**Kick-off: greenhouse crop scouting robot**

Our scouting service leases equipment to tomato growers, and it can't find enough people to walk the rows. We need a battery robot that drives along the concrete aisle, runs into each row on the heating pipes and photographs the crop on both sides. We plan 50 a year. The grower's staff run it; our technicians service it on site with hand tools.

**Site**
- The pipes are 51 mm in diameter, with centres 550 mm apart. They join at the aisle in a bend that lies on the concrete, 51 mm high. The far end of a row is closed.
- The crop leaves 900 mm free, centred on the pipes. The aisle is 2.5 m wide, and doors are 3.0 m high.
- The air is wet, up to 35 °C, with hose-down: IP56.

**Targets**
- Cover a band of crop 1 m high, normally from 1.6 to 2.6 m above the floor. Its height must shift by at least 250 mm over the season.
- Travel at 0.8 m/s or more on concrete and pipes.
- Work 22 hours a day at a mean draw of 230 W, on 48 V. One person changes the energy store without tools and lifts no more than 25 kg at a time.
- Weigh at most 250 kg, which is what the pipe supports allow.
- Take a 100 N sideways push at its highest point without tipping or damage.
- People share the aisle: protective stops to ISO 13849, category 3, PL d. Staff must be able to push a dead robot away.

**Cost and making**

Aim for €30,000 in parts and labour. The maker is a sheet-metal and welding shop with a small machine room. Tooling must pay for itself within the first year's 50 machines, and the shop's deburring tumbler takes nothing longer than 300 mm.

# The design

The photographs are the easy part. The hard part is a machine of up to 250 kg that must turn in an aisle, cross a 51 mm bend and then run on two pipes. I size loads at 250 kg, or 2,450 N.

**Over the bend**

One set of flanged wheels for floor and pipes would be cheapest. But four fixed wheels about a metre apart must scrub sideways in every turn: 2,450 N × 0.6 × 0.52 m is about 760 N m. So I separate the jobs. Two driven 200 mm wheels run inside the pipes, midway between four swivel casters outside them, and the robot turns on the spot in a circle of about 1.8 m. Two axles with flanged rollers carry it in the row.

The floor wheels must then clear the bend. Lifting the body on its rail axles would mean raising the whole weight. I draw up the wheels instead. Each sits on a swing arm, 230 mm behind the pivot, and 14 degrees of swing raises it 57 mm. Webs, belly pans and the lowered stop bar stay more than 10 mm above the crown.

A spring presses each wheel down: 68 mm × 10 N/mm = 680 N, or 680 × 150/230 = 443 N at the tyre. At a friction of 0.6 the pair grips with 530 N. The gearmotors give 21 N m each, so 420 N together. Pushing the front rollers onto the pipes should take about 280 N, an estimate to test.

With the arms up, each spring pushes 1,060 N. One actuator for both arms needs 2 × 1,060 × 150/313 = 1,016 N, and with the drives' weight up to 1,200 N. I choose a self-locking 1,500 N unit, so the wheels stay up without power.

The driven rollers are 150 mm in diameter and hang 43 mm above the concrete, so they climb 8 mm onto the pipes. The idlers are 144 mm and climb 5 mm. That lifts the casters clear. The idlers taper toward their inner ends to ride up the bend's round corners; I estimate 270 N for this. The rail motor gives 27 N m, or 360 N at the roller. Its 45 N m peak puts 45/0.0407 = 1,100 N on the toothed belt, and the belt bears over 2,000 N.

The rear rollers carry most, about 740 N each at 250 kg. Even with the lever taken from the web's face, 740 N × 90 mm on a 25 mm axle gives 43 MPa. At the 20 mm roller seat it is 740 × 36/785 = 34 MPa, or about 100 with a notch factor of 3; stainless 304 bears about 200 in fatigue. The axles are stainless because they live in the wet.

**One set of cameras, two crop walls**

The crop stands about 360 mm from the lenses. Five cameras 235 mm apart cover 5 × 235 = 1,175 mm if each sees 36 degrees vertically. Four at that pitch would cover 940 mm and miss the band.

A second set facing the other way would double the cameras and strobe lights. The cost aim rules that out. The row is a dead end and the robot must back out anyway, so the head turns half round at the far end and photographs the other wall on the way back. A hollow rotary table does this. Some 20 kg at 0.15 m, brought to 100 degrees a second in half a second, takes about 1.6 N m; the table is rated at 10. Half a turn also lets coiled cables replace slip rings.

The band shifts with the season, so a motorised mast would stand idle. Mine is an 88 mm aluminium tube in a 100 mm one, set by hand through 260 mm. Four levers clamp it, an index plunger catches it, and a 250 N gas spring carries the 26 kg above.

At its highest the top stands at 2,975 mm. A 100 N push there puts 240 N m on the slotted part of the lower tube, or 13 MPa. Two acetal halves close round the tube below the rotary table and take knocks off its bearing.

**A day's energy, in the wet**

At 230 W, 22 hours take 5.1 kWh. The 30 A charging contact would need 3.5 hours for that, and only two are left in the day. So the packs are swapped, and docking only tops them up. One pack of that size would be too heavy for one person. I use two of 2.8 kWh and 22 kg, low in the frame under a hatch with a quarter-turn latch. They drop onto blind-mate plugs, under a clamp with a wing nut.

Spray gets in under the skirt, so most units on the decks carry their own sealing. The computers share a closed aluminium box. Its 75 W leave through a heat sink of 0.2 K/W, which is 15 K above the air. A membrane vent keeps warming air from lifting the lid's seal.

Two laser scanners on opposite corners and the stop buttons feed a safety controller over two channels. The drives ramp down, then torque and two contactors are cut and the brakes fall in. A key switch frees the brakes from a battery of their own, so a dead robot can be pushed.

**What fifty a year allows**

The frame is laser-cut S235, mostly 3 to 6 mm, welded in a jig and powder-coated. Bearings bolt to weld nuts in the webs. Welding strays, so each caster gets none to six 1 mm shims, chosen with the rollers on a gauge rail.

The curved top cover would need a costly mould if injected. I form it from ASA sheet, with a 3 mm wall and sides leaning 20 degrees so that it leaves the tool. The straight skirt sides are bent aluminium. Small pieces that hands touch are tumbled; longer ones are brushed flat, before bending.

Head frame and mast are welded aluminium. The mast cap's face is turned after welding, so the pan axis follows the tube. Gearmotors, actuator, rotary table, casters and bearings are bought.

**Assembly and service**

The floor drives and the lift lever are held in the frame while one cross shaft slides through all three. The rail axles, built on the bench, rise into open slots in the webs; a worn belt is changed by dropping the axle. Then come pans, casters, electronics, skirt, cover and packs, and last the mast and head. Signal cables lie on the frame's flanges, with power cables clipped beneath. Fuses are reached with a pack lifted out. Deep service is slower: the mast must be unplugged and unbolted before the cover comes off. Hand tools do for that, but the mast, with 26 kg in its upper part alone, takes two people.

**Check against the brief**

- Row: met; the charging contact reaches furthest, 402 mm from the centre against 450.
- Aisle: met, with the 1.8 m turning circle against 2.5 m. Doors: met, under 3,000 mm. At its normal setting the robot is 2,825 mm high, and with the mast right up 2,825 + 150 = 2,975 mm. A travel 70 mm longer would reach 3,045 mm, and someone would forget to lower the mast first, so its slots end the travel here, with an index hole at the top.
- Pipes: to be tested. I expect a bend to work if it lies up to 3 mm low or 2 mm high. Rails sunk into the floor would need a lower axle.
- Band: 1,175 mm, with lenses that see 36 degrees vertically; to be tested. Shift: met, 260 mm against 250.
- Speed: met, 1.05 m/s on concrete and 0.94 on pipes, against 0.8.
- Running time: 5,600/230 = 24 hours with new packs, if the mean draw stays at 230 W; to be tested. Ageing will use up that margin: below 5,060/5,600 = 90% of their capacity, the packs must be topped up in the day's two free hours or replaced.
- 48 V and pack weight: met, 22 kg each against 25, with no tools.
- Mass: planned at 200 kg, but my tally stands near 226. Both are under 250; to be weighed.
- Push: missed, because of the rotary table. There is no tipping, since 298 N m stands against 1,962 N × 0.275 m = 540 N m at 200 kg. The tube is safe: 13 MPa, tripled at the slots' ends, is 39 against about 115 in welded 6061. The rotary table is the weak spot: at the outer edge of a post the push also twists it with 100 N × 0.226 m = 23 N m, against a peak of 12. I must choose a stronger table, whose brake and gears hold well over 23 N m while its motor stays limited to 12; it may be dearer, and heavier for the gas spring. Whether it fits between the head's panels, and lets the gas spring and cables through, is still to be checked. Its brake, gears and bearing are to be tested. At full height, 0.9 mm of play in the mast bush allows about 5 mm of sway at the top.
- IP56: not shown. The depth cameras and bar lights face the spray, and IP65 would be one step short against strong jets. So I specify both to IP66, which may cost more. A depth camera so rated may also be larger than the one drawn, so it is to be chosen before the end panels are cut. Sonars, lamps, stop buttons and push buttons face the spray too, and are specified to IP66 or IP67. So do the scanners, the LTE antenna and the charging contact, with no rating stated; theirs must still be checked. The brakes' own battery, on a deck that spray reaches, has no rating either and needs a sealed case. 35 °C: to be tested. The heat plate then reaches 35 + 15 = 50 °C, which the computers' ratings must allow.
- Category 3, PL d: designed in, to be validated. Pushing a dead robot: provided for by the key switch, to be tested.
- Cost and tooling payback: not costed. Parts, labour and the forming tools must be priced before release. The single turning camera set, the hand-set mast and the formed cover serve the cost aim.

The model that follows still has the weaker rotary table. That holds up its release: please order no robots from it until the table is changed.

design.py (build123d, millimetres) builds the pieces and their assembly, and ends with product, the parts list, where each made piece names the folder of its shop programs. Its other words: bodies: what moves as one, the first standing still; joins: how the copies of a body hold; joints: a tree, each at 0 in the pose drawn; after: joints that move first; holds_by: the pair that keeps a setting, or hand, or load; flexible: thin and springy; stops: copies that meet at the end of a range; loops: pins that close a linkage; couples: gears, screws, belts and cables; rolls: how it runs on the floor; springs: their two ends; cables: drawn only; order: each copy with the way it comes from, and how far; show: about six seconds of the product at work; comes_out: pulls right out; along: threaded on before the wire is fixed; yearly: how many are made in a year; spec: the ratings, loads, sizes and flows of such a product; drives: what moves each axis; tools: tool points with their payload; unit: two parts of one bought reducer or screw. Part 1 of 5:

FILE: design.py
"""Greenhouse crop scouting robot: a base for concrete and pipe rails, a telescopic mast and a head with five cameras."""
import functools
import math

from build123d import *


# ---------------------------------------------------------------- skirt and cover
SKIRT_X, SKIRT_Y = 370, 840  # half width, and half length of the crowned plan
CROWN_R, CORNER_R = 800, 100
SKIRT_Z, SHOULDER_Z, DECK_Z = 130, 282, 312
SKIN, SKIN_R = 3, 6  # wall of skirt and cover, inner bend radius of the skirt
EDGE_BREAK = 0.3  # sheets that a hand meets, and that are too large to tumble, are brushed on both faces as flat blanks
SEAM_Y, SEAM = 600, 1.5
RECESS_X, RECESS_Y, RECESS_MOUTH, RECESS_R = 125, 748, (190, 817), 8
WINDOW, WINDOW_R = ((-400, 400), (160, 237)), 6
SKIRT_SCREW_X, SKIRT_SCREW_Y, SILL_SCREW_X, SILL_SCREW_Y = 274, (-540, -180, 180, 540), 346, 233
CORNER_SCREWS = [(215, -660), (255, -620)]
END_SCREWS = [(x, z) for x in (-108, 108) for z in (168, 265)]
CORNER_LAP, LAP_TOP, TRIM_R = 94, 287, 10  # a corner's flange is clamped between end panel and end plate
SCANNER_AT, SCANNER_W, SCANNER_TURN = (-270, -730), 72, 45
SCANNER_FOOT, SCANNER_PCD, LEVELLING = 268, 56, 2  # three screws pull it onto three that push
SCANNER_PULL, SCANNER_PUSH = 60, 0  # the angle of each set's first screw
DETECTOR_AT, DETECTOR_Z = (275, -765), 160
LAMP_Z, LAMP_PITCH, NAV_Z, NAV_PITCH, SONAR_Z = 293, 180, 272, 60, 239
COVER_X, COVER_Y, RIM_Z, TOP_Z = 298, 727, 315, 424
LEAN, SLOPE, RIDGE_Y, RIDGE_R, EDGE_R = 20, 20, 520, 100, 42
PAD_Y, PAD_SIZE, PAD_DEPTH, BUTTON_X, BUTTON_HOLE = 638, (156, 92), 3, 50, 22.3
COVER_SCREWS = [(x, y) for x in (-85, 85) for y in (-130, 10)]
COVER_PLATE_T, RIM_SCREW_X, RIM_SCREW_Y = 2, 276, (-505, 0, 505)  # the rim is screwed down from below
ANTENNA_AT, ANTENNA_HOLE, OPENING_R = (-108, -55), 16.5, 8
HATCH_X, HATCH_Y, HATCH_Z, HATCH_R = 190, (172, 502), TOP_Z + 4, 35
WELL_X, WELL_Y = 176, (190, 484)  # the opening under the hatch
HINGE_X, HINGE_Y, HINGE_Z, HINGE_PITCH, HINGE_LEAF = 122, 168, TOP_Z + 12, 50, (150, 195)
LATCH_Y, PAWL_Z, PAWL_T = 450, 404, 5

# ---------------------------------------------------------------- mast and head
MAST_Y = -380
FOOT_SIZE, FOOT_T, FOOT_BORE, MAST_GASKET_T = (330, 230), 10, 76, 9.5
COIL_D, COIL_R, COIL_ANGLES, COIL_TURNS, COIL_Z, COIL_LEAD = 6, 21, (120, 240), 18, (950, 1530), 35  # the head's two coiled cables wind round the gas spring
GLAND_D, GLAND_PITCH, MAST_DRAIN = 12, 1.5, (28, 0)  # a gland grips each cable in the flange, and in the head's middle rib
GUSSET_ANGLE, GUSSET_REACH, GUSSET_T, SLEEVE_D, SLEEVE_H = 36, 158, 6, 108, 140
FOOT_SCREW_R, FOOT_SCREW_OFFSET = (88, 134), 17
EDGE_SCREW_Y, GUSSET_H, SLEEVE_SCREW_Z = 104, 114, 128
LOWER_D, LOWER_WALL, LOWER_TOP = 100, 3, 1230
UPPER_D, UPPER_WALL, UPPER_Z = 88, 4, (660, 1490)
TUBE_PLAY = (0.7, 0.9)  # on the diameter of drawn tube, which strays by 0.3: where a piece is fixed, and where it slides
WELD_PLAY = 0.4  # sleeve and ring are turned to suit the tube as it is delivered
LEVER_Z, LIFT, SLOT_W, PEG_D, PEG_L, PEG_Z = 700, (-110, 150), 9, 6, 24, 11  # right up, the robot still passes a 3.0 m door
SLOT_L, SLOT_Z = LIFT[1] - LIFT[0] + 2 * PEG_Z + PEG_D, LEVER_Z + sum(LIFT) / 2
PIN_Z, PIN_PITCH, PIN_HOLE, BUSH_L, BUSH_COLLAR, BUSH_SCREW_Z = 1205, 55, 5.5, 50, 4, 1215
PIN_HOLES = [PIN_Z - lift for lift in (*range(LIFT[0], LIFT[1], PIN_PITCH), LIFT[1])]
PIN_ANGLE, PIN_STROKE, BOSS_D, BOSS_L = 135, 8, (16, 20), (2, 12)  # the index plunger stands on the far side
SLEEVE_PIN = (3, 6, LEVER_Z + 21)  # diameter, length, height
RING_BORE, RING_TOP = 56, LEVER_Z + 18
GAS_D, GAS_STROKE = (10, 22), 350  # rod and barrel of the gas spring, whose 250 N carry the head
AERIAL_Y, AERIAL_PLATE, AERIAL_SCREWS = 76, (108, 130), [(x, z) for x in (-44, 44) for z in (85, 115)]
HEAD_Z, HEAD_X, HEAD_Y, FACE_Y, LIP_X, PANEL_T = (1360, 2710), 97, 226, 167, 45, 1.5
POST, POST_WALL, POST_R, POST_Z = (40, 80), 2, 3, (1228, 2822)
VENT_Z, VENT_W, VENT_AT = (1580, 2515), 18, 0.54
PANEL_SCREW_X, PANEL_SCREW_Z = 31, [1385 + 325 * k for k in range(5)]
SET_BACK = 20  # the camera side's panel stays behind the posts
# A rotary table inside the head turns it half round at a row's far end: the cameras see one crop wall going in, and the other backing out
TABLE, TABLE_BORE, TABLE_MOTOR, TABLE_MOTOR_Y = (130, 45), 62, (40, 105), -102  # case and motor: square and height
TABLE_SCREW, TABLE_PIN, TABLE_PIN_PLAY = 54, (5, 4), 0.1  # two pins locate it under the middle rib
OUTPUT, OUTPUT_PCD, OUTPUT_PILOT, MAST_CAP = (122, 15), 110, (70, 3), (10, 12)  # the table's output stands on the mast's cap: its flange and its spigot
STEADY, STEADY_GAP, STEADY_PLAY, STEADY_SCREW, STEADY_HOLE = (70, 140, 10), 1, 0.5, 55, 7  # its halves are set 0.2 off the mast with a feeler gauge, and then screwed tight
RIB_T, RIB_GAP, STRIP = 5, 2, (20, 5)
RIB_Z = (1371, UPPER_Z[1] + MAST_CAP[0] + OUTPUT[1] + TABLE[1], 2704)  # at its lowest the head leaves 27 mm over the bush for fingers
SPINE_X, SPINE_Y, SPINE_FLANGE = 10, 75, 35
CAMERA_Z, CAMERA_X, CAMERA_W, PORT_D, PORT_L = [1660 + 235 * k for k in range(5)], -52, 30, 54, (6, 4)
CAMERA_SCREW_X, MOUNT_SCREWS = (-42, -22), [(-10, -42), (10, -42)]
BAR_Y, BAR_Z, BAR_LENS, BAR_PITCH = 112, 2130, (23, 999), 1040
BAR_PLAY = (1, 3)  # across and along a bar light, round its lens and in its screws' slots: over its length, bar and panel stray by 1.2
DRAINS = [(x, y) for x in (-65, 65) for y in (-100, 100)]  # what the vents let in runs out of the bottom rib
STROBE_Z, STROBE_BOX, STROBE_WALL, STROBE_BOSS = 1995, (132, 92, 48), 3, 7

# ---------------------------------------------------------------- frame
SHEET, SHEET_R, THICK, THICK_R = 3, 4, 6, 9
WEB_X, FLANGE_X, FRAME_Y, FLANGE_Y = 182, 290, RECESS_Y - 2 * SKIN, 680
FRAME_Z, END_Z, CHIN_Y = (66, DECK_Z - SKIN), (135, 285), 700  # webs and belly pans pass 11 mm or more over a rail's end bend
FLOOR_Z, FRONT_Z, DECK_T, SHELF_Z, FRONT_DECK_Y, BULKHEAD_Z = 150, 174, 4, 231, -385, 235
PEDESTAL_Y, PEDESTAL_Z = 142, (215, TOP_Z - FOOT_T)
PLUG_TAB_X, PLUG_TAB_Y, PLUG_TAB_Z = (155, -155, 113), 80, 217  # the mast's Ethernet, supply and aerial cables are unplugged here, through the side windows
PAN_T, PAN_PLAY, PAN_Y, PAN_SCREW_Y, PAN_SCREW_Z = 1.5, 0.5, (215, 695), (250, 515), 75
BRACKET_Z, BRACKET_TAB = 250, 18
WEB_WINDOWS = [((-670, -540), (185, 275)), ((-385, -265), (110, 275)), ((275, 465), (185, 275)), ((600, 675), (185, 275))]
CLIP_X, CLIP_Y, HANGER_Y, LANE_Z = 227, (-440, -290, 290, 440), (-180, 90, 365), 290  # signal cables lie on the flanges, power cables hang under them
CABLE_SLOT_X, CABLE_SLOT_Y, CABLE_WAY_R = (CLIP_X - 28, CLIP_X + 28), (495, 575), 15
DECK_WAY, PEDESTAL_WINDOW = ((-35, 35), (497, 567)), ((-130, 130), (PEDESTAL_Z[0] + 40, PEDESTAL_Z[1] - 45))
WELD_NUTS = {5: (10, 4, 7.1), 6: (11, 5, 8.1), 8: (14, 6.5, 10.6), 14: (22, 11, 17)}  # DIN 929 thread: flats, height, hole in the sheet
CHARGER_Y, CHARGER_Z, CHARGER_X, CHARGER_PITCH, CHARGE_RAIL_Y, RAIL_W = 70, 198, 343, 76, -135, 52
ISOLATOR_Y, ISOLATOR_PITCH, ISOLATOR_DEPTH, ISOLATOR_POLES = 150, 48, 48, (-15, 15)

# ---------------------------------------------------------------- running gear
# A pipe rail ends in a bend that lies on the concrete, so its crown stands one pipe's diameter over the aisle. The robot enters mast end first:
# the driven rollers climb the bend, the lift draws the floor wheels up over it, and the idler follows. Each roller is on the pipes before its casters leave the concrete.
# The driven rollers climb 8 mm, of which tread and axle give way by 2, and the idlers climb 5. So the casters hang 4 to 6 mm clear, and touch down only beyond the bend,
# where they have room to swivel. Shims set each caster to the rollers within 0.5 mm, whatever the welded frame strays; a bend may then lie 3 mm low or 2 mm high.
GAUGE, PIPE_D, CLIMB, IDLER_CLIMB = 550, 51, 8, 5  # pipe rail of 550 mm gauge, heating pipes of 51 mm
AXLE_Z, DRIVE_Y, WHEEL_D, WHEEL_X = 100, 70, 200, (192, 234)
PIVOT_Y, PIVOT_Z, PIVOT_D, PIVOT_PLAY, PIVOT_X = -160, 160, 20, 0.12, (-WEB_X, WEB_X + 8)  # the pressed bushes close by half of this play
DROOP, RAISE, BUMP = -3.7, 14, 14.3  # an arm's angles: its wheel 15 mm down, drawn 57 mm up by the lift, and on its buffer
AXLE_PLAY, END_THREAD = 0.04, (10, 22)
ARM_X, ARM_T, PILOT_D, HUB_PCD = 110, 10, 62, 82
SPRING_X, SPRING_Y, SPRING_L, BUFFER = 150, -10, 145, (40, 20)
TAIL_Z, STOP_Y, STOP_W, STOP_T = 118, 150, 40, 15
LIFT_Y, LIFT_Z, LIFT_STROKE, LIFT_PIN, LIFT_EYE = 153, (98, 404), 98, (10, 25), 16  # the actuator's pins: heights, diameter and grip
ROLLER_D, ROLLER_W, FLANGE_H, FLANGE_T, FLANGE_RIM, RAIL_PLAY = 150, 70, 20, 12, 6, 3.5
RAIL_Z, IDLER_D = PIPE_D - CLIMB + ROLLER_D / 2, ROLLER_D - 2 * (CLIMB - IDLER_CLIMB)
IDLER_TAPER = (6, 28)  # depth and length; it rides up the bend's round corners at 1 in 5, which takes 270 of the rail drive's rated 360 N
# The flanges run outside the pipes, so they never cross the bend, and its round corners steer them in.
ROLLER_X = [round(GAUGE / 2 + math.sqrt(FLANGE_H * (PIPE_D - FLANGE_H)) + RAIL_PLAY + FLANGE_RIM) - x for x in (ROLLER_W, 0)]
IDLER_Y, DRIVEN_Y, AXLE_D, SEAT_D, UNIT_PITCH = 390, -650, 25, 20, 99  # UCFL205 flange units
UNIT_PINS, UNIT_PIN = [(-33, -17), (33, 17)], (4, 16)  # they hold each axle square
BELT_PITCH, BELT_TEETH, PULLEY_TEETH, BELT_W, BELT_X = 8, 80, 32, 21, -145  # 8MGT-640-21 with carbon cords: it bears over 2,000 N, and the peak torque pulls 1,100
MOTOR_Y = DRIVEN_Y + (BELT_TEETH - PULLEY_TEETH) * BELT_PITCH / 2
MOTOR_X, MOTOR_PCD = -112, 70
MOTOR_SCREWS = [(x, MOTOR_Y + y) for x in (-76, -52) for y in (-54, 54)]
CASTER_X, CASTER_Y, CASTER_Z, CASTER_D, CASTER_W, TRAIL = 334, (DRIVE_Y - 515, DRIVE_Y + 515), 102, 80, 38, 24
CASTER_STEM, PAD_T, PAD_W = (12, 25), 8, 90
SHIM_D, SHIM_T, SHIMS = 50, 1, 3  # each caster takes none to six, as a gauge rail under the rollers asks
CASTER_PAD_Z = CASTER_Z + SHIMS * SHIM_T

# ---------------------------------------------------------------- electrics
BATTERY, BATTERY_GAP = (168, 288, 240), 12
BATTERY_X = (BATTERY[0] + BATTERY_GAP) / 2
GUIDE_X, GUIDE_H, GUIDE_PLAY = 55, 13, 1  # a pack's guides stand off its middle, so it goes in one way only
PLUG_Y, PLUG, PLUG_PITCH = 100, (44, 20, 20), 76  # a pack mates with its plug as it drops in
BOX_X, BOX_Y, BOX_Z, MOUNT = 165, (-230, 125), (249, 386), (20, 15)
BOX_POSTS = [(x, y) for x in (-140, 140) for y in (BOX_Y[0] + 22, BOX_Y[1] - 22)]
PLATE_T, EAR = 6, 3
SINK, SINK_Y, SINK_BASE, FIN_PITCH, FAN, FAN_Y = (200, 180, 34), -88, 6, 10, (120, 25), -75  # at 0.2 K/W the box's 75 W warm the heat plate by 15 K at most
SINK_SCREWS = [(x, SINK_Y + y) for x in (-80, 80) for y in (-75, 75)]
ENTRY_Y, ENTRY_Z, ENTRY_PITCH, ENTRY_ROWS = -52, 352, 16, (-10, 10)
ENTRY_D = (5, 4, 5, 6, 4, 5, 4, 5, 6)  # each column's grommets, and the cables that they grip
BREATHER_D, BREATHER_PITCH, BREATHER_L, BREATHER_NUT, BREATHER_Y = 12, 1.5, 10, 5, 70  # a membrane vent M12 x 1.5 in the right wall lets the box's air warm and cool with no load on the lid's seal
BOARD, BOARD_HOLES, BOARD_HOLE, BOARD_LIFT = (110, 70, 1.6), (100, 60), 3.2, 6
BRAKE_BOARD_AT = (-65, 64)
BRAKE_HEADERS = [(-28, -20), (0, -20), *[(x, 20) for x in (-28, 0, 28)]]  # safety controller, key switch; three brakes
STROBE_HEADERS = [(-34, 20), (-10, 20), (14, 20), (-34, -20), (34, -20)]  # supply, switch and trigger, each with a plug of its own kind; two bar lights
ENCODER_D, TETHER_L, TETHER_T = 58, 64, 0.5
# Boxed units: length, width, height, number of sockets
UNITS = {
    "Image computer": (130, 80, 55, 2), "Navigation computer": (140, 64, 45, 9), "Router": (60, 70, 28, 4), "Inertial unit": (30, 30, 20, 1),
    "Input module": (250, 34, 35, 16), "Safety controller": (170, 40, 52, 12), "Network switch": (100, 40, 40, 6), "Terminal block": (110, 30, 40, 11), "Release battery": (56, 40, 52, 1),
    "Motor driver": (150, 100, 36, 8), "Brake chopper": (110, 56, 30, 1), "Main fuse": (94, 32, 36, 4), "Contactor": (54, 54, 58, 3), "Bus block": (96, 36, 30, 4),
    "Charge contactor": (54, 54, 58, 3), "Dock junction": (64, 28, 22, 4), "Converter 24 V": (110, 70, 36, 2), "Converter 12 V": (110, 70, 36, 2), "Camera switch": (110, 60, 28, 8),
}
# The box holds nothing that is used up.
IN_BOX = {"Image computer": (-42, -172), "Router": (85, -165), "Navigation computer": (-35, -94), "Inertial unit": (88, -94), "Input module": (0, -40),
          "Safety controller": (-45, 2), "Terminal block": (68, 45), "Network switch": (62, 86)}
# From the hatch, with a pack lifted out, the fuses of main fuse box and bus block are reached through the latch wall's left window, and the release battery through its right one.
ON_REAR_DECK = {"Main fuse": [(-118, 516)], "Bus block": [(-104, 560)], "Release battery": [(85, 520)], "Contactor": [(-52, 628), (138, 695)],
                "Charge contactor": [(135, 622)], "Dock junction": [(42, 622)], "Converter 24 V": [(-111, 695)], "Converter 12 V": [(27.5, 695)]}
CHOPPER_AT = (80, -482)
DRIVER_X, DRIVER_Y = (-115, 0, 115), -625


# ================================================================ features that many pieces share
X, Y, Z = Vector(1, 0, 0), Vector(0, 1, 0), Vector(0, 0, 1)
ADD, CUT = Mode.ADD, Mode.SUBTRACT
UP = (Align.CENTER, Align.CENTER, Align.MIN)
CLEAR = {3: 3.4, 4: 4.5, 5: 5.5, 6: 6.6, 8: 9, 10: 11, 12: 13.5, 14: 15.5}  # clearance holes, ISO 273


def sin(a):
    return math.sin(math.radians(a))


def cos(a):
    return math.cos(math.radians(a))


def tan(a):
    return math.tan(math.radians(a))


def across(x):
    """Sketch plane with y to the right and z up; it extrudes toward +x."""
    return Plane.YZ.offset(x)


def along(y):
    """Sketch plane with x to the right and z up; it extrudes toward -y."""
    return Plane.XZ.offset(-y)


def level(z):
    return Plane.XY.offset(z)


def facing(at, way):
    """The place whose z axis points the given way."""
    way = Vector(way)
    return Plane(at, x_dir=Y if abs(way.X) > 0.99 else X - way * way.X, z_dir=way).location


def ring(r, count, start=0):
    return [(r * cos(start + 360 * k / count), r * sin(start + 360 * k / count)) for k in range(count)]


def block(x, y, z, mode=ADD):
    with Locations((sum(x) / 2, sum(y) / 2, sum(z) / 2)):
        Box(abs(x[1] - x[0]), abs(y[1] - y[0]), abs(z[1] - z[0]), mode=mode)


def studs(points, way, d, length, mode=ADD):
    with Locations(*[facing(p, way) for p in points]):
        Cylinder(d / 2, length, align=UP, mode=mode)


def holes(points, way, d, depth):
    studs(points, way, d, depth, CUT)


def raise_(sketch, plane, amount, mode=ADD, taper=0):
    """Extrudes a sketch from a plane."""
    extrude(plane * sketch, amount, dir=plane.z_dir, mode=mode, taper=taper)


def outline(points, r=0):
    """A closed polygon; a third number, or else r, rounds a corner."""
    with BuildSketch() as s:
        Polygon(*[p[:2] for p in points], align=None)
        for p in points:
            if radius := p[2] if len(p) > 2 else r:
                fillet(s.vertices().sort_by_distance((*p[:2], 0))[0], radius)
    return s.sketch


def oblong(u, v, r=0):
    return outline([(u[0], v[0]), (u[1], v[0]), (u[1], v[1]), (u[0], v[1])], r)


def centred(w, h, r=0, at=(0, 0)):
    return oblong((at[0] - w / 2, at[0] + w / 2), (at[1] - h / 2, at[1] + h / 2), r)


def slots(points, length, width, angle=0):
    with BuildSketch() as s:
        with Locations(*points):
            SlotOverall(length, width, rotation=angle)
    return s.sketch


def folded(points, t, r):
    """Section of a bent sheet: the points are one face's corners, the metal lies to their left, r is the inner radius."""
    p = [Vector(*q) for q in points]
    n = [Z.cross(b - a).normalized() for a, b in zip(p, p[1:])]
    first, second = [(*points[0], 0)], [(*tuple(p[0] + n[0] * t)[:2], 0)]
    for q, a, b in zip(p[1:], n, n[1:]):
        left = a.cross(b).Z > 0
        first.append((q.X, q.Y, r + t * left))
        second.append((*tuple(q + (a + b) * (t / (1 + a.dot(b))))[:2], r + t * (not left)))
    return outline([*first, (*points[-1], 0), (*tuple(p[-1] + n[-1] * t)[:2], 0), *second[::-1]])


def turned(points, mode=ADD):
    """Revolves a profile of (diameter, z) about the z axis; a third number chamfers that corner."""
    with BuildSketch(mode=Mode.PRIVATE) as s:
        Polygon(*[(p[0] / 2, p[1]) for p in points], align=None)
        for p in points:
            if len(p) > 2:
                chamfer(s.vertices().sort_by_distance((p[0] / 2, p[1], 0))[0], p[2])
    revolve(Plane.XZ * s.sketch, Axis.Z, mode=mode)


def break_edges(sheet, t, size):
    """Chamfers a sheet's outline and cut-outs on both faces; round holes and the short edges through its thickness t stay square."""
    if size:
        normals = {}
        for face in sheet.faces():
            for edge in face.edges():
                normals.setdefault(edge, []).append(face.normal_at(edge @ 0.5))
        chamfer([e for e, n in normals.items() if n[0].dot(n[-1]) < 0.5 and not e.is_closed and e.length > 1.1 * t], size)


def hexagon(flats):
    with BuildSketch() as s:
        RegularPolygon(flats / 2, 6, major_radius=False)
    return s.sketch


def skirt_plan(half_x, half_y, inset=0):
    """Plan of skirt and cover: straight sides, crowned ends and round corners."""
    crown, corner, centre = CROWN_R - inset, CORNER_R - inset, half_y - CROWN_R
    x = half_x - CORNER_R
    y = math.sqrt((CROWN_R - CORNER_R) ** 2 - x * x)
    u, v = x * crown / (crown - corner), centre + y * crown / (crown - corner)
    with BuildSketch() as s:
        with BuildLine():
            for k in (1, -1):
                Line((k * (x + corner), -k * (centre + y)), (k * (x + corner), k * (centre + y)))
                RadiusArc((k * (x + corner), k * (centre + y)), (k * u, k * v), -corner)
                RadiusArc((k * u, k * v), (-k * u, k * v), -crown)
                RadiusArc((-k * u, k * v), (-k * (x + corner), k * (centre + y)), -corner)
        make_face()
    return s.sketch


# ================================================================ cover, hatch and skirt
def pad_plane(end, below=0):
    """The sloping face that carries the buttons, at the front (-1) or the rear (1)."""
    top = Vector(0, end * PAD_Y, TOP_Z - (PAD_Y - RIDGE_Y) * tan(SLOPE))
    return Plane(top, x_dir=X, z_dir=(0, end * sin(SLOPE), cos(SLOPE))).offset(-below)


@functools.cache
def cover_body(inset, below=0):
    """The cover's outside (inset 0) or the room inside it, from 'below' under the rim."""
    ridge, top, far = RIDGE_Y - inset * tan(SLOPE / 2), TOP_Z - inset, COVER_Y + 50
    low = top - (far - ridge) * tan(SLOPE)
    with BuildPart() as p:
        raise_(skirt_plan(COVER_X, COVER_Y, inset / cos(LEAN) - below * tan(LEAN)), level(RIM_Z - below), TOP_Z - RIM_Z + below + 10, taper=LEAN)
        side = outline([(-far, 200), (far, 200), (far, low), (ridge, top, RIDGE_R - inset), (-ridge, top, RIDGE_R - inset), (-far, low)])
        raise_(side, across(-SKIRT_X), 2 * SKIRT_X, Mode.INTERSECT)
        fillet([e for e in p.edges() if e.bounding_box().min.Z > RIM_Z + 10 and not (e.geom_type == GeomType.LINE and abs((e % 0).X) > 0.99)], EDGE_R - inset)
        for end in (-1, 1):
            ramp, grow = 22, inset * tan(11) + 2 / tan(22)
            dish = centred(PAD_SIZE[0] + 2 * grow, PAD_SIZE[1] + 2 * grow, 28 + grow)
            extrude(pad_plane(end, inset - 2) * dish, -(PAD_DEPTH + 2), taper=90 - ramp, mode=CUT)
    return p.part


def hinge_screws(leaf):
    return [(s * HINGE_X + k * HINGE_PITCH / 2, HINGE_LEAF[leaf]) for s in (-1, 1) for k in (-1, 1)]


def button_places():
    return [pad_plane(end, PAD_DEPTH).location * Pos(x, 0, 0) for end in (-1, 1) for x in (-BUTTON_X, 0, BUTTON_X)]


MAST_OPENING = (FOOT_SIZE[0] + 4, FOOT_SIZE[1] + 4)  # for deep service the mast is unplugged and unbolted, and the cover comes off


def make_cover():
    with BuildPart() as p:
        add(cover_body(0))
        add(cover_body(SKIN, 5), mode=CUT)
        top = level(TOP_Z - 10)
        raise_(centred(*MAST_OPENING, OPENING_R, (0, MAST_Y)), top, 20, CUT)
        raise_(oblong((-WELL_X, WELL_X), WELL_Y, OPENING_R), top, 20, CUT)
        holes([(*q, TOP_Z) for q in COVER_SCREWS + hinge_screws(0)], -Z, CLEAR[6], 10)
        holes([(*ANTENNA_AT, TOP_Z)], -Z, ANTENNA_HOLE, 10)
        with Locations(*button_places()):
            Cylinder(BUTTON_HOLE / 2, 20, mode=CUT)
    return p.part


def make_cover_plate():
    with BuildPart() as p:  # it stiffens the cover's top and is the antenna's ground plane
        raise_(oblong((ANTENNA_AT[0] - 27, COVER_SCREWS[-1][0] + 20), (COVER_SCREWS[0][1] - 20, COVER_SCREWS[-1][1] + 20), 12), level(0), COVER_PLATE_T)
        holes([(*q, 0) for q in COVER_SCREWS], Z, CLEAR[6], COVER_PLATE_T)
        holes([(*ANTENNA_AT, 0)], Z, ANTENNA_HOLE, COVER_PLATE_T)
    return p.part


def make_rim_block():
    wall = [(COVER_X - RIM_SCREW_X - SKIN / cos(LEAN) - (DECK_Z + z - RIM_Z) * tan(LEAN), z) for z in (10, 32)]
    with BuildPart() as p:  # bonded into the cover
        raise_(outline([(-10, 0), (12, 0), (12, 5), *wall, (-10, 20)]), along(18), 36)
        holes([(0, 0, 0)], Z, 7, 32)
    return p.part


def make_rim_seal():
    with BuildPart() as p:  # 4.5 mm foam, squeezed to 3
        raise_(skirt_plan(COVER_X, COVER_Y, -1), level(DECK_Z), 4.5)
        raise_(skirt_plan(COVER_X, COVER_Y, 9), level(DECK_Z), 4.5, CUT)
    return p.part


def make_hatch(edge=EDGE_BREAK):
    with BuildPart() as p:
        raise_(oblong((-HATCH_X, HATCH_X), HATCH_Y, HATCH_R), level(HATCH_Z), SKIN)
        holes([(*q, HATCH_Z) for q in hinge_screws(1)], Z, CLEAR[5], SKIN)
        holes([(0, LATCH_Y, HATCH_Z)], Z, 22.3, SKIN)
        break_edges(p.part, SKIN, edge)
    return p.part


def make_hatch_gasket():
    outer, inner = [oblong((k - HATCH_X, HATCH_X - k), (HATCH_Y[0] + k, HATCH_Y[1] - k), HATCH_R - k) for k in (2, 11)]
    with BuildPart() as p:  # a D section, 5.5 mm high, that 0.05 N a mm squeeze to 4; its hollow is left off
        raise_(outer - inner, level(TOP_Z), 5.5)
        chamfer(p.edges().group_by(Axis.Z)[-1], 2.5)
    return p.part


def make_mast_gasket():
    with BuildPart() as p:  # foam, squeezed to 7
        raise_(centred(MAST_OPENING[0] + 20, MAST_OPENING[1] + 20, 15), level(0), MAST_GASKET_T)
        raise_(centred(*MAST_OPENING, OPENING_R), level(0), MAST_GASKET_T, CUT)
    return p.part


def make_side_panel(edge=EDGE_BREAK):
    length = SEAM_Y - SEAM
    section = [(SILL_SCREW_X - 12, SKIRT_Z), (SKIRT_X, SKIRT_Z), (SKIRT_X, SHOULDER_Z), (COVER_X + 2, DECK_Z), (SKIRT_SCREW_X - 12, DECK_Z)]
    with BuildPart() as p:
        raise_(folded(section, SKIN, SKIN_R), along(length), 2 * length)
        raise_(oblong(*WINDOW, WINDOW_R), across(SKIRT_X - 10), 20, CUT)
        holes([(SKIRT_SCREW_X, y, DECK_Z) for y in SKIRT_SCREW_Y], -Z, CLEAR[6], SKIN)
        holes([(RIM_SCREW_X, y, DECK_Z) for y in RIM_SCREW_Y], -Z, 7, SKIN)
        holes([(SILL_SCREW_X, s * SILL_SCREW_Y, SKIRT_Z) for s in (-1, 1)], Z, CLEAR[6], SKIN)
        break_edges(p.part, SKIN, edge)
    return p.part


@functools.cache
def skirt_body(inset, below):
    """The whole skirt as one solid, or the room inside it, from 'below' under its edge."""
    fall = math.degrees(math.atan2(DECK_Z - SHOULDER_Z, SKIRT_X - COVER_X - 2))
    knee, deck = SHOULDER_Z - inset * tan(45 - fall / 2), DECK_Z - inset
    with BuildPart() as p:
        raise_(skirt_plan(SKIRT_X, SKIRT_Y, inset), level(SKIRT_Z - below), knee - SKIRT_Z + below)
        loft([level(knee) * skirt_plan(SKIRT_X, SKIRT_Y, inset), level(deck) * skirt_plan(COVER_X, COVER_Y, inset * tan(fall / 2) - 2)], ruled=True)
        fillet(p.edges().filter_by_position(Axis.Z, knee - 0.01, knee + 0.01), SKIN_R + SKIN - inset)
    return p.part


def corner_body(side, inset, spare):
    """The right (1) or left (-1) front corner as one solid, or the room inside it, with so much to spare beyond its trimmed edges."""
    root, mouth = Vector(RECESS_X + SEAM + 1, SKIN - RECESS_Y), Vector(RECESS_MOUTH[0], -RECESS_MOUTH[1])
    slant, x, y = (mouth - root).normalized(), CORNER_LAP - spare, spare - SEAM_Y
    root += Vector(inset * tan(slant.get_angle(X) / 2), inset)
    far = root + slant * SKIRT_X
    plan = [(x, y, 0), (x, root.Y, 0), (root.X, root.Y, SKIN + inset), (far.X, far.Y, 0), (far.X, y, 0)]
    with BuildPart() as p:
        add(skirt_body(inset, spare))
        raise_(outline([(side * u, v, r) for u, v, r in plan][::side]), level(0), DECK_Z + 10, Mode.INTERSECT)
        wall = p.faces().filter_by(Plane((0, 0, 0), z_dir=(side * slant.Y, -slant.X, 0))).sort_by(SortBy.AREA)[-1]
        fillet(wall.edges().sort_by(Axis.Y)[0], RECESS_R - inset)
    return p.part


def corner_cuts(side):
    """What is routed out of a corner's top, and how far down: for the cables, for the end panel's top, and for the scanner."""
    cables = (0, WEB_X), (-FLANGE_Y - 17, -SEAM_Y + 30), DECK_Z - SKIN - 1
    panel = (0, RECESS_X + SEAM), (-RECESS_Y - 20, -SEAM_Y), LAP_TOP
    cuts = [((side * (CORNER_LAP - 20 + x[1]) / 2, sum(y) / 2), (x[1] - CORNER_LAP + 20, y[1] - y[0]), 0, floor) for x, y, floor in (cables, panel)]
    return cuts + [(SCANNER_AT, (SCANNER_W + 4, SCANNER_W + 4), SCANNER_TURN, SCANNER_FOOT + 4)] * (side < 0)


def corner(side):
    """A corner bumper: a formed shell, open below and toward the frame."""
    with BuildPart() as p:
        add(corner_body(side, 0, 10))
        add(corner_body(side, SKIN, 20), mode=CUT)
        block((side * CORNER_LAP, side * (SKIRT_X + 1)), (-SKIRT_Y, -SEAM_Y), (SKIRT_Z, DECK_Z + 1), Mode.INTERSECT)
        for at, size, turn, floor in corner_cuts(side):
            raise_(Pos(at) * Rot(0, 0, turn) * centred(*size, TRIM_R), level(floor), DECK_Z - floor + 1, CUT)
        holes([(side * u, v, DECK_Z) for u, v in CORNER_SCREWS], -Z, CLEAR[6], SKIN)
        holes([(x, -FRAME_Y, z) for x, z in END_SCREWS if x * side > 0], -Y, CLEAR[6], SKIN)
    return p.part


def make_corner():
    return corner(1)


def make_scanner_corner():
    return corner(-1)


def make_end_panel():
    with BuildPart() as p:
        raise_(folded([(-COVER_Y + 28, DECK_Z), (-RECESS_Y, DECK_Z), (-RECESS_Y, SKIRT_Z - 8), (24 - RECESS_Y, SKIRT_Z - 8)], SKIN, SHEET_R), across(-RECESS_X), 2 * RECESS_X)
        face = -RECESS_Y
        holes([(x, face, z) for x, z in END_SCREWS], Y, CLEAR[5], SKIN)
        holes([(s * w / 2, face, z) for s in (-1, 1) for w, z in ((LAMP_PITCH, LAMP_Z), (NAV_PITCH, NAV_Z))], Y, CLEAR[4], SKIN)
        holes([(0, face, LAMP_Z), (0, face, NAV_Z)], Y, 12.5, SKIN)
        holes([(0, face, SONAR_Z)], Y, 18.5, SKIN)
    return p.part


# ================================================================ mast, about its own axis
GUSSET_ANGLES = (GUSSET_ANGLE, 180 - GUSSET_ANGLE, 180 + GUSSET_ANGLE, -GUSSET_ANGLE)
FOOT_SCREWS = [(r * cos(a) - s * FOOT_SCREW_OFFSET * sin(a), r * sin(a) + s * FOOT_SCREW_OFFSET * cos(a)) for a in GUSSET_ANGLES for r in FOOT_SCREW_R for s in (-1, 1)]
FOOT_SCREWS += [(0, -EDGE_SCREW_Y)]
GUSSET_WAYS = [Vector(cos(a), sin(a)) for a in GUSSET_ANGLES]
QUARTERS = (X, Y, -X, -Y)
LOWER_BORE, UPPER_BORE = LOWER_D - 2 * LOWER_WALL, UPPER_D - 2 * UPPER_WALL
AERIAL_HOLE, AERIAL_STUD = (0, AERIAL_Y + 18), (8, 24)
MAST_WAYS = [(COIL_R * cos(a), COIL_R * sin(a)) for a in COIL_ANGLES]
PIN_WAY, SLEEVE_PIN_WAYS = Vector(cos(PIN_ANGLE), sin(PIN_ANGLE)), [Vector(*q) for q in ring(1, 2, 45)]
PEG_HEIGHTS = (LEVER_Z - PEG_Z, LEVER_Z + PEG_Z)  # steel pins in the lower tube's slots end the travel and keep each pad square


def make_mast_flange(edge=EDGE_BREAK):
    with BuildPart() as p:
        raise_(centred(*FOOT_SIZE, 6), level(0), FOOT_T)
        holes([(0, 0, 0)], Z, 8, FOOT_T)
        holes([(*q, 0) for q in (*MAST_WAYS, AERIAL_HOLE)], Z, GLAND_D, FOOT_T)
        holes([(*MAST_DRAIN, 0)], Z, 9, FOOT_T)
        holes([(*q, 0) for q in FOOT_SCREWS], Z, 7, FOOT_T)
        break_edges(p.part, FOOT_T, edge)
    return p.part


def make_mast_sleeve():
    with BuildPart() as p:
        turned([(LOWER_D + WELD_PLAY, 0), (SLEEVE_D, 0), (SLEEVE_D, SLEEVE_H, 0.5), (LOWER_D + WELD_PLAY, SLEEVE_H, 0.5)])
        for way in GUSSET_WAYS:  # four screws centre the tube, which is then welded in
            holes([(0, 0, SLEEVE_SCREW_Z)], way, CLEAR[4], SLEEVE_D)
    return p.part


def make_gusset():
    root = SLEEVE_D / 2
    with BuildPart() as p:
        raise_(outline([(root + 6, 0), (GUSSET_REACH, 0), (GUSSET_REACH, 12), (root + 10, GUSSET_H), (root, GUSSET_H), (root, 6)]), along(GUSSET_T / 2), GUSSET_T)
    return p.part


def make_aerial_plate():
    w, h = AERIAL_PLATE
    with BuildPart() as p:
        raise_(outline([(-w / 2, 0), (w / 2, 0), (w / 2, h, 6), (-w / 2, h, 6)]), along(AERIAL_Y + GUSSET_T), GUSSET_T)
        holes([(x, AERIAL_Y, z) for x, z in AERIAL_SCREWS], Y, 4, GUSSET_T)
    return p.part


def make_lower_tube():
    with BuildPart() as p:
        turned([(LOWER_BORE, TOP_Z), (LOWER_D, TOP_Z), (LOWER_D, LOWER_TOP), (LOWER_BORE, LOWER_TOP)])
        for way in QUARTERS:
            side = Plane((0, 0, SLOT_Z), x_dir=Z, z_dir=way)
            raise_(slots([(0, 0)], SLOT_L, SLOT_W), side, LOWER_D, CUT)
            holes([(0, 0, BUSH_SCREW_Z)], way, 3, LOWER_D)
        for way in GUSSET_WAYS:
            holes([(0, 0, TOP_Z + SLEEVE_SCREW_Z)], way, 4, LOWER_D)
        holes([(0, 0, PIN_Z)], PIN_WAY, BOSS_D[0], LOWER_D)
    return p.part


def make_plunger_boss():
    (spigot, d), (low, top) = BOSS_D, BOSS_L
    with BuildPart() as p:  # thread M10 x 1
        turned([(10, -low), (spigot - 0.1, -low, 0.3), (spigot - 0.1, 0), (d, 0), (d, top, 0.5), (10, top)])
    return p.part


def make_upper_tube():
    with BuildPart() as p:
        turned([(UPPER_BORE, UPPER_Z[0]), (UPPER_D, UPPER_Z[0]), (UPPER_D, UPPER_Z[1]), (UPPER_BORE, UPPER_Z[1])])
        for way in QUARTERS:
            holes([(0, 0, LEVER_Z)], way, CLEAR[8], UPPER_D)
            holes([(0, 0, z) for z in PEG_HEIGHTS], way, PEG_D + 0.2, UPPER_D)
        for way in SLEEVE_PIN_WAYS:
            holes([(0, 0, SLEEVE_PIN[2])], way, SLEEVE_PIN[0], UPPER_D)
        for way in (PIN_WAY, -PIN_WAY):
            holes([(0, 0, z) for z in PIN_HOLES], way, PIN_HOLE, UPPER_D)
    return p.part


CAP_SCREWS = ring(OUTPUT_PCD / 2, 6, -60)


def make_mast_cap():
    (t, spigot), (pilot, high), d = MAST_CAP, OUTPUT_PILOT, UPPER_BORE - WELD_PLAY
    with BuildPart() as p:  # welded into the upper tube's top; its face and pilot are then turned true to the tube's outside
        turned([(TABLE_BORE, -spigot, 1.5), (d, -spigot, 1), (d, 0), (OUTPUT[0], 0, 0.5), (OUTPUT[0], t, 1), (pilot - 0.1, t), (pilot - 0.1, t + high, 0.5), (TABLE_BORE, t + high, 0.5)])
        holes([(*q, 0) for q in CAP_SCREWS], Z, CLEAR[5], t)
    return p.part


def make_mast_ring():
    d = UPPER_BORE - WELD_PLAY
    with BuildPart() as p:
        turned([(RING_BORE, UPPER_Z[0]), (d, UPPER_Z[0]), (d, RING_TOP, 1), (RING_BORE, RING_TOP, 1)])
        for way in QUARTERS:
            holes([(0, 0, LEVER_Z)], way, 8, UPPER_D)
            holes([(0, 0, z) for z in PEG_HEIGHTS], way, PEG_D, UPPER_D)
    return p.part


def make_guide_sleeve():
    low, top, bore, d = LEVER_Z - BUSH_L / 2, LEVER_Z + BUSH_L / 2, UPPER_D + TUBE_PLAY[0], LOWER_BORE - TUBE_PLAY[1]
    with BuildPart() as p:
        turned([(bore, low), (d, low, 0.5), (d, top, 0.5), (bore, top, 0.5)])
        for way in SLEEVE_PIN_WAYS:
            holes([(0, 0, SLEEVE_PIN[2])], way, CLEAR[3], UPPER_D)
        for way in QUARTERS:
            holes([(0, 0, LEVER_Z)], way, CLEAR[8], UPPER_D)
            holes([(0, 0, z) for z in PEG_HEIGHTS], way, PEG_D + 0.2, UPPER_D)
    return p.part


def make_mast_bush():
    low, bore, d = LOWER_TOP - BUSH_L, UPPER_D + TUBE_PLAY[1], LOWER_BORE - TUBE_PLAY[0]
    with BuildPart() as p:
        turned([(bore, low), (d, low, 0.5), (d, LOWER_TOP), (LOWER_D, LOWER_TOP), (LOWER_D, LOWER_TOP + BUSH_COLLAR, 1), (bore, LOWER_TOP + BUSH_COLLAR, 0.5)])
        for way in QUARTERS:
            holes([(0, 0, BUSH_SCREW_Z)], way, CLEAR[3], LOWER_D)
        holes([(0, 0, PIN_Z)], PIN_WAY, CLEAR[6], LOWER_D)
    return p.part


PAD_FACE = LOWER_D / 2 + 4


def make_clamp_pad():
    with BuildPart() as p:
        raise_(centred(22, 34, 5, (0, LEVER_Z)), across(PAD_FACE - 8), 8)
        holes([(0, 0, LEVER_Z - 20)], Z, LOWER_D, 40)
        holes([(0, 0, z) for z in PEG_HEIGHTS], X, PEG_D + 0.3, PAD_FACE)
        holes([(0, 0, LEVER_Z)], X, 8.5, PAD_FACE)
    return p.part


# ================================================================ head, about the mast's axis
POST_Y = HEAD_Y - POST[1] / 2
STRIP_Z = (RIB_Z[0] + RIB_T, RIB_Z[2])


def vent_plane(end):
    """The outer face of a panel's bevel, at the middle of its vent."""
    a, b = Vector(LIP_X, end * HEAD_Y, sum(VENT_Z) / 2), Vector(HEAD_X, end * FACE_Y, sum(VENT_Z) / 2)
    return Plane(a + (b - a) * VENT_AT, x_dir=Z, z_dir=(b - a).cross(Z) * -end)


def panel_line(back, inset, lip):
    """The corners of a panel's outer face, or of a line so far inside it, from front to rear."""
    bevel = math.degrees(math.atan2(HEAD_Y - FACE_Y, HEAD_X - LIP_X))
    edge, face = HEAD_Y - back - inset, FACE_Y - back - inset * tan(45 - bevel / 2)
    half = [(HEAD_X - inset, face), (LIP_X - inset * tan(bevel / 2), edge), (lip, edge)]
    return [(x, -y) for x, y in half[::-1]] + half


def head_panel(back):
    with BuildPart() as p:  # its lips, and the bar lights, lie on non-setting sealant
        raise_(folded(panel_line(back, 0, POST[0] / 2 + 0.5), PANEL_T, 2), level(HEAD_Z[0]), HEAD_Z[1] - HEAD_Z[0])
        for end in (-1, 1):
            holes([(PANEL_SCREW_X, end * (HEAD_Y - back), z) for z in PANEL_SCREW_Z], Y * -end, CLEAR[4], PANEL_T)
    return p.part


def make_head_panel(edge=EDGE_BREAK):
    with BuildPart() as p:
        add(head_panel(0))
        for end in (-1, 1):
            raise_(centred(VENT_Z[1] - VENT_Z[0], VENT_W, 2), vent_plane(end).offset(-3), 6, CUT)
        break_edges(p.part, PANEL_T, edge)
    return p.part


BAR_SCREWS = [(s * BAR_Y, BAR_Z + k * BAR_PITCH / 2) for s in (-1, 1) for k in (-1, 1)]


def make_camera_panel(edge=EDGE_BREAK):
    with BuildPart() as p:
        add(head_panel(SET_BACK))
        holes([(HEAD_X, 0, z) for z in CAMERA_Z], -X, PORT_D + 0.4, PANEL_T)
        for s in (-1, 1):
            raise_(centred(BAR_LENS[0] + BAR_PLAY[0], BAR_LENS[1] + BAR_PLAY[1], 3, (s * BAR_Y, BAR_Z)), across(HEAD_X - 3), 6, CUT)
        break_edges(p.part, PANEL_T, edge)
        raise_(slots(BAR_SCREWS, 6 + BAR_PLAY[1], CLEAR[6], 90), across(HEAD_X - 3), 6, CUT)
    return p.part


def make_post():
    with BuildPart() as p:
        raise_(centred(*POST, POST_R), level(POST_Z[0]), POST_Z[1] - POST_Z[0])
        raise_(centred(POST[0] - 2 * POST_WALL, POST[1] - 2 * POST_WALL, POST_R - POST_WALL), level(POST_Z[0]), POST_Z[1] - POST_Z[0], CUT)
    return p.part


def make_panel_strip():
    with BuildPart() as p:
        block((POST[0] / 2, POST[0] / 2 + STRIP[0]), (-STRIP[1] / 2, STRIP[1] / 2), STRIP_Z)
        holes([(PANEL_SCREW_X, -STRIP[1] / 2, z) for z in PANEL_SCREW_Z], Y, 4, STRIP[1])
    return p.part


def rib_outline():
    x, y = POST[0] / 2, HEAD_Y - POST[1]
    near, far = [[(x, -y), *panel_line(back, PANEL_T + RIB_GAP, x), (x, y)] for back in (0, SET_BACK)]
    return outline(near + [(-u, -v) for u, v in far])


def make_rib_seal(back):
    with BuildPart() as p:  # 3 mm foam tape on a rib's edge, squeezed to 2
        raise_(folded(panel_line(back, PANEL_T + RIB_GAP, POST[0] / 2)[::-1], 3, 0.3), level(0), RIB_T)
    return p.part


TABLE_SCREWS, TABLE_PINS = [(s * TABLE_SCREW, k * TABLE_SCREW) for s in (-1, 1) for k in (-1, 1)], ring(TABLE_SCREW, 2)
STEADY_SCREWS = [(STEADY_SCREW, s * STEADY_SCREW) for s in (-1, 1)]


def make_bottom_rib():
    with BuildPart() as p:
        raise_(rib_outline(), level(0), RIB_T)
        holes([(0, 0, 0)], Z, OUTPUT[0] + 2, RIB_T)  # it passes over the mast's cap
        holes([(*q, 0) for q in DRAINS], Z, 9, RIB_T)
        holes([(s * x, y, 0) for s in (-1, 1) for x, y in STEADY_SCREWS], Z, CLEAR[5], RIB_T)
    return p.part

def make_middle_rib():
    with BuildPart() as p:  # it rests on the rotary table and the gas spring
        raise_(centred(140, 2 * (HEAD_Y - POST[1]), 12), level(0), RIB_T)
        holes([(0, 0, 0)], Z, CLEAR[8], RIB_T)
        raise_(centred(TABLE_MOTOR[0] + 4, TABLE_MOTOR[0] + 4, 5, (0, TABLE_MOTOR_Y)), level(0), RIB_T, CUT)
        holes([(*q, 0) for q in MAST_WAYS], Z, GLAND_D, RIB_T)
        holes([(*q, 0) for q in TABLE_SCREWS], Z, CLEAR[6], RIB_T)
        holes([(*q, 0) for q in TABLE_PINS], Z, TABLE_PIN[0] + TABLE_PIN_PLAY, RIB_T)
    return p.part


def make_top_rib():
    with BuildPart() as p:
        raise_(rib_outline(), level(0), RIB_T)
    return p.part


def make_steady():
    depth, width, height = STEADY
    with BuildPart() as p:  # two of them close round the mast, and keep knocks on the head off the table's bearing
        block((STEADY_GAP / 2, STEADY_GAP / 2 + depth), (-width / 2, width / 2), (0, height))
        holes([(0, 0, 0)], Z, UPPER_D + STEADY_PLAY, height)
        holes([(*q, 0) for q in STEADY_SCREWS], Z, STEADY_HOLE, height)
    return p.part


SWITCH_PLACE = facing((SPINE_X, 0, sum(CAMERA_Z[:2]) / 2), -X)
STROBE_PLACE = facing((SPINE_X, 0, STROBE_Z), -X)
STROBE_EARS = [(0, s * (STROBE_BOX[1] / 2 + 7)) for s in (-1, 1)]
STROBE_SCREWS = [(s * (STROBE_BOX[0] / 2 - 6), k * (STROBE_BOX[1] / 2 - 6)) for s in (-1, 1) for k in (-1, 1)]
BOARD_POSTS = [(s * BOARD_HOLES[0] / 2, k * BOARD_HOLES[1] / 2) for s in (-1, 1) for k in (-1, 1)]


def spots(place, points, z=0):
    """Where the given points of a placed piece lie."""
    return [(place * Pos(*q, z)).position for q in points]


def ears(name):
    return [(s * (UNITS[name][0] / 2 + 7), 0) for s in (-1, 1)]


def make_spine():
    far = SPINE_X + SPINE_FLANGE
    with BuildPart() as p:
        raise_(folded([(far, SPINE_Y), (SPINE_X, SPINE_Y), (SPINE_X, -SPINE_Y), (far, -SPINE_Y)], SHEET, SHEET_R), level(RIB_Z[1] + RIB_T), RIB_Z[2] - RIB_Z[1] - RIB_T)
        holes([(SPINE_X, y, z + v) for z in CAMERA_Z for y, v in MOUNT_SCREWS] + spots(SWITCH_PLACE, ears("Camera switch")), X, CLEAR[4], SHEET)
        holes(spots(STROBE_PLACE, STROBE_EARS), X, CLEAR[4], SHEET)
    return p.part


def make_camera_bracket():
    seat = -CAMERA_W / 2
    with BuildPart() as p:
        raise_(folded([(SPINE_X, seat - 38), (SPINE_X, seat), (CAMERA_X, seat)], SHEET, SHEET_R), along(19), 38)
        holes([(SPINE_X, y, z) for y, z in MOUNT_SCREWS], -X, CLEAR[4], SHEET)
        holes([(x, 0, seat) for x in CAMERA_SCREW_X], -Z, CLEAR[3], SHEET)
    return p.part


def make_port_frame():
    spigot, rim = PORT_L
    with BuildPart() as p:
        turned([(38, -spigot), (PORT_D, -spigot, 0.5), (PORT_D, 0), (66, 0), (66, rim, 1), (50, rim, 0.5), (50, 0), (38, 0)])
    return p.part


def make_port_gasket():
    with BuildPart() as p:
        turned([(39, 0), (49, 0), (49, 1), (39, 1)])
    return p.part


def make_vent_filter():
    with BuildPart() as p:
        raise_(centred(VENT_Z[1] - VENT_Z[0] + 16, VENT_W + 16, 3), level(0), 3)
    return p.part


# ================================================================ welded frame
WEB_OUT, FLOOR_TOP, FRONT_TOP = WEB_X + SHEET, FLOOR_Z + DECK_T, FRONT_Z + DECK_T
NUT_HOLE = {d: row[2] for d, row in WELD_NUTS.items()}
ROD_Y = sum(WELL_Y) / 2
DRIVER_PLACES = [Pos(x, DRIVER_Y, FRONT_TOP) * Rot(0, 0, 90) for x in DRIVER_X]
CHOPPER = Pos(*CHOPPER_AT, FRONT_TOP)
PLUGS = [Pos(s * BATTERY_X, ROD_Y + PLUG_Y, FLOOR_TOP) for s in (1, -1)]
WALL_WINDOW_X = [s * BATTERY_X - 15 for s in (1, -1)]  # beside the packs' guides


def side_member(side, edge):
    low, top = FRAME_Z
    with BuildPart() as p:
        raise_(folded([(FLANGE_X, top), (WEB_X, top), (WEB_X, low)], SHEET, SHEET_R), along(FRAME_Y), 2 * FRAME_Y)
        web = across(WEB_X - 1)
        for end in (-1, 1):
            raise_(oblong(sorted((end * FLANGE_Y, end * (FRAME_Y + 20))), (END_Z[1], top + 20), 6), web, FLANGE_X, CUT)
            raise_(outline([(FLANGE_X, end * (FLANGE_Y - 52)), (FLANGE_X, end * FLANGE_Y), (FLANGE_X - 55, end * FLANGE_Y)][::end]), level(top), -SHEET, CUT)
            raise_(outline([(end * CHIN_Y, low), (end * FRAME_Y, low), (end * FRAME_Y, END_Z[0])][::end]), web, 10, CUT)
            raise_(oblong(CABLE_SLOT_X, sorted(end * y for y in CABLE_SLOT_Y), CABLE_WAY_R), level(top), -SHEET, CUT)
            holes([(x, end * y, top) for x, y in CORNER_SCREWS], -Z, NUT_HOLE[6], SHEET)
            holes([(WEB_X, end * y, PAN_SCREW_Z) for y in PAN_SCREW_Y], X, NUT_HOLE[5], SHEET)
        for y, z in WEB_WINDOWS:
            raise_(oblong(y, z, CABLE_WAY_R), web, 10, CUT)
        raise_(oblong((DRIVE_Y - 42, DRIVE_Y + 48), (0, AXLE_Z + 100), 30), web, 10, CUT)
        for y in (IDLER_Y, DRIVEN_Y):
            raise_(slots([(y, RAIL_Z - 40)], 80 + 30, 30, 90), web, 10, CUT)
            holes([(WEB_X, y + s * UNIT_PITCH / 2, RAIL_Z) for s in (-1, 1)], X, NUT_HOLE[14], SHEET)
            holes([(WEB_X, y + u, RAIL_Z + side * v) for u, v in UNIT_PINS], X, UNIT_PIN[0], SHEET)
        holes([(WEB_X, PIVOT_Y, PIVOT_Z)], X, PIVOT_D if side > 0 else CLEAR[10], SHEET)  # the pivot shaft slides in from the right, and is screwed to the left web only
        holes([(RIM_SCREW_X, y, top) for y in RIM_SCREW_Y], -Z, 7, SHEET)
        holes([(SKIRT_SCREW_X, y, top) for y in SKIRT_SCREW_Y], -Z, NUT_HOLE[6], SHEET)
        holes([(CLIP_X, y, top) for y in CLIP_Y + HANGER_Y], -Z, 3, SHEET)
        break_edges(p.part, SHEET, edge)
        if side < 0:
            mirror(about=Plane.YZ, mode=Mode.REPLACE)
    return p.part


def make_right_member(edge=EDGE_BREAK):
    return side_member(1, edge)


def make_left_member(edge=EDGE_BREAK):
    return side_member(-1, edge)


def make_end_plate():
    low, top = END_Z
    notch = SONAR_Z - 22
    with BuildPart() as p:
        raise_(outline([(-WEB_X, low), (WEB_X, low), (WEB_X, top), (60, top), (60, notch, 12), (-60, notch, 12), (-60, top), (-WEB_X, top)]), along(SHEET - FRAME_Y), SHEET)
        holes([(x, -FRAME_Y, z) for x, z in END_SCREWS], Y, NUT_HOLE[5], SHEET)
    return p.part


def make_front_deck():
    with BuildPart() as p:
        block((-WEB_X, WEB_X), (SHEET - FRAME_Y, FRONT_DECK_Y), (FRONT_Z, FRONT_TOP))
        holes([q for place in DRIVER_PLACES for q in spots(place, ears("Motor driver"))], -Z, 4, DECK_T)
        holes(spots(CHOPPER, ears("Brake chopper")), -Z, 4, DECK_T)
        holes([(*q, FRONT_Z) for q in MOTOR_SCREWS], Z, NUT_HOLE[8], DECK_T)
    return p.part


def make_rear_deck():
    with BuildPart() as p:
        block((-WEB_X, WEB_X), (WELL_Y[0] - SHEET, FRAME_Y - SHEET), (FLOOR_Z, FLOOR_TOP))
        for place in PLUGS:
            raise_(centred(PLUG[0] + 6, PLUG[1] + 4, 4), Plane(place), -DECK_T, CUT)
            holes(spots(place, ring(PLUG_PITCH / 2, 2)), -Z, 4, DECK_T)
        raise_(oblong(*DECK_WAY, CABLE_WAY_R), level(FLOOR_Z), DECK_T, CUT)
        holes([(0, IDLER_Y + TETHER_L, FLOOR_Z)], Z, 4, DECK_T)
        holes([(0, ROD_Y, FLOOR_Z)], Z, 6, DECK_T)
        holes([(x + u, y, FLOOR_Z) for name, at in ON_REAR_DECK.items() for x, y in at for u, _ in ears(name)], Z, 4, DECK_T)
    return p.part


def make_bulkhead():
    x, low = WEB_X, FLOOR_TOP
    with BuildPart() as p:  # it ties two casters' cheeks together; its cut corners let water by
        raise_(outline([(12 - x, low), (x - 12, low), (x, low + 12), (x, BULKHEAD_Z), (-x, BULKHEAD_Z), (-x, low + 12)]), along(SHEET / 2), SHEET)
    return p.part


def make_shelf():
    with BuildPart() as p:
        block((-WEB_X, WEB_X), (MAST_Y + PEDESTAL_Y, WELL_Y[0] - SHEET), (SHELF_Z, SHELF_Z + SHEET))
        raise_(centred(SINK[0] + 14, SINK[1] + 14, 10, (0, SINK_Y)), level(SHELF_Z), SHEET, CUT)
        raise_(oblong((-22, 60), (LIFT_Y - 22, LIFT_Y + 23), 5), level(SHELF_Z), SHEET, CUT)  # the lift's actuator goes in from below
        holes([(s * SPRING_X, y, SHELF_Z) for s in (-1, 1) for y in (SPRING_Y, STOP_Y)], Z, CLEAR[8], SHEET)
        holes([(*q, SHELF_Z) for q in BOX_POSTS], Z, NUT_HOLE[6], SHEET)
    return p.part


def make_pedestal():
    low, top = PEDESTAL_Z
    with BuildPart() as p:
        raise_(folded([(PEDESTAL_Y, low), (PEDESTAL_Y, top), (-PEDESTAL_Y, top), (-PEDESTAL_Y, low)], THICK, THICK_R), across(-WEB_X), 2 * WEB_X)
        raise_(oblong(*PEDESTAL_WINDOW, CABLE_WAY_R), along(PEDESTAL_Y), 2 * PEDESTAL_Y, CUT)
        holes([(0, 0, top)], -Z, FOOT_BORE, THICK)
        holes([(*AERIAL_HOLE, top)], -Z, 24, THICK)  # the aerial's gland and plug pass through it
        holes([(q.X, q.Y - MAST_Y, top) for q in spots(CHOPPER, ears("Brake chopper"))], -Z, 12, THICK)  # a driver reaches the chopper's screws through them
        holes([(*q, top) for q in FOOT_SCREWS], -Z, 6, THICK)
    return p.part


def make_plug_tab():
    with BuildPart() as p:
        raise_(outline([(-18, -18, 8), (18, -18, 8), (18, PEDESTAL_Y - THICK - PLUG_TAB_Y), (-18, PEDESTAL_Y - THICK - PLUG_TAB_Y)]), level(0), SHEET)
        holes([(0, 0, 0)], Z, 16.5, SHEET)
    return p.part


def make_hinge_wall():
    y, top = WELL_Y[0], TOP_Z - SKIN
    with BuildPart() as p:
        raise_(folded([(y, FLOOR_TOP), (y, top), (HINGE_LEAF[0] - 12, top)], SHEET, SHEET_R), across(-WEB_X), 2 * WEB_X)
        for x in WALL_WINDOW_X:
            raise_(centred(110, 110, 20, (x, 320)), along(y), SHEET, CUT)
        holes([(*q, top) for q in hinge_screws(0)], -Z, NUT_HOLE[6], SHEET)
    return p.part


def make_lift_rib():
    wall, back, low, top, pin = WELL_Y[0] - SHEET, LIFT_Y + 23, SHELF_Z + SHEET, TOP_Z - SKIN - SHEET, LIFT_Z[1]
    with BuildPart() as p:  # two of them carry the actuator's upper pin
        raise_(outline([(back, low), (wall, low), (wall, top - 5), (wall - 5, top), (LIFT_Y - 14, top), (LIFT_Y - 14, pin - 13, 8), (back, pin - 13, 3)]), across(-DECK_T / 2), DECK_T)
        holes([(-DECK_T / 2, LIFT_Y, pin)], X, LIFT_PIN[0] + 0.2, DECK_T)
    return p.part


BATTERY_TOP = FLOOR_TOP + BATTERY[2]


def make_latch_wall():
    face, top = along(WELL_Y[1] + SHEET), TOP_Z - SKIN - 1
    with BuildPart() as p:
        raise_(oblong((-WEB_X, WEB_X), (FLOOR_TOP, top)), face, SHEET)
        raise_(outline([(-42, PAWL_Z - 10, 2), (42, PAWL_Z - 10, 2), (42, PAWL_Z, 2), (4, PAWL_Z), (-24, PAWL_Z + 9), (-42, PAWL_Z + 9, 2)]), face, SHEET, CUT)  # the ramp draws the hatch down
        for x in WALL_WINDOW_X:
            raise_(centred(110, 150, 20, (x, 270)), face, SHEET, CUT)
    return p.part
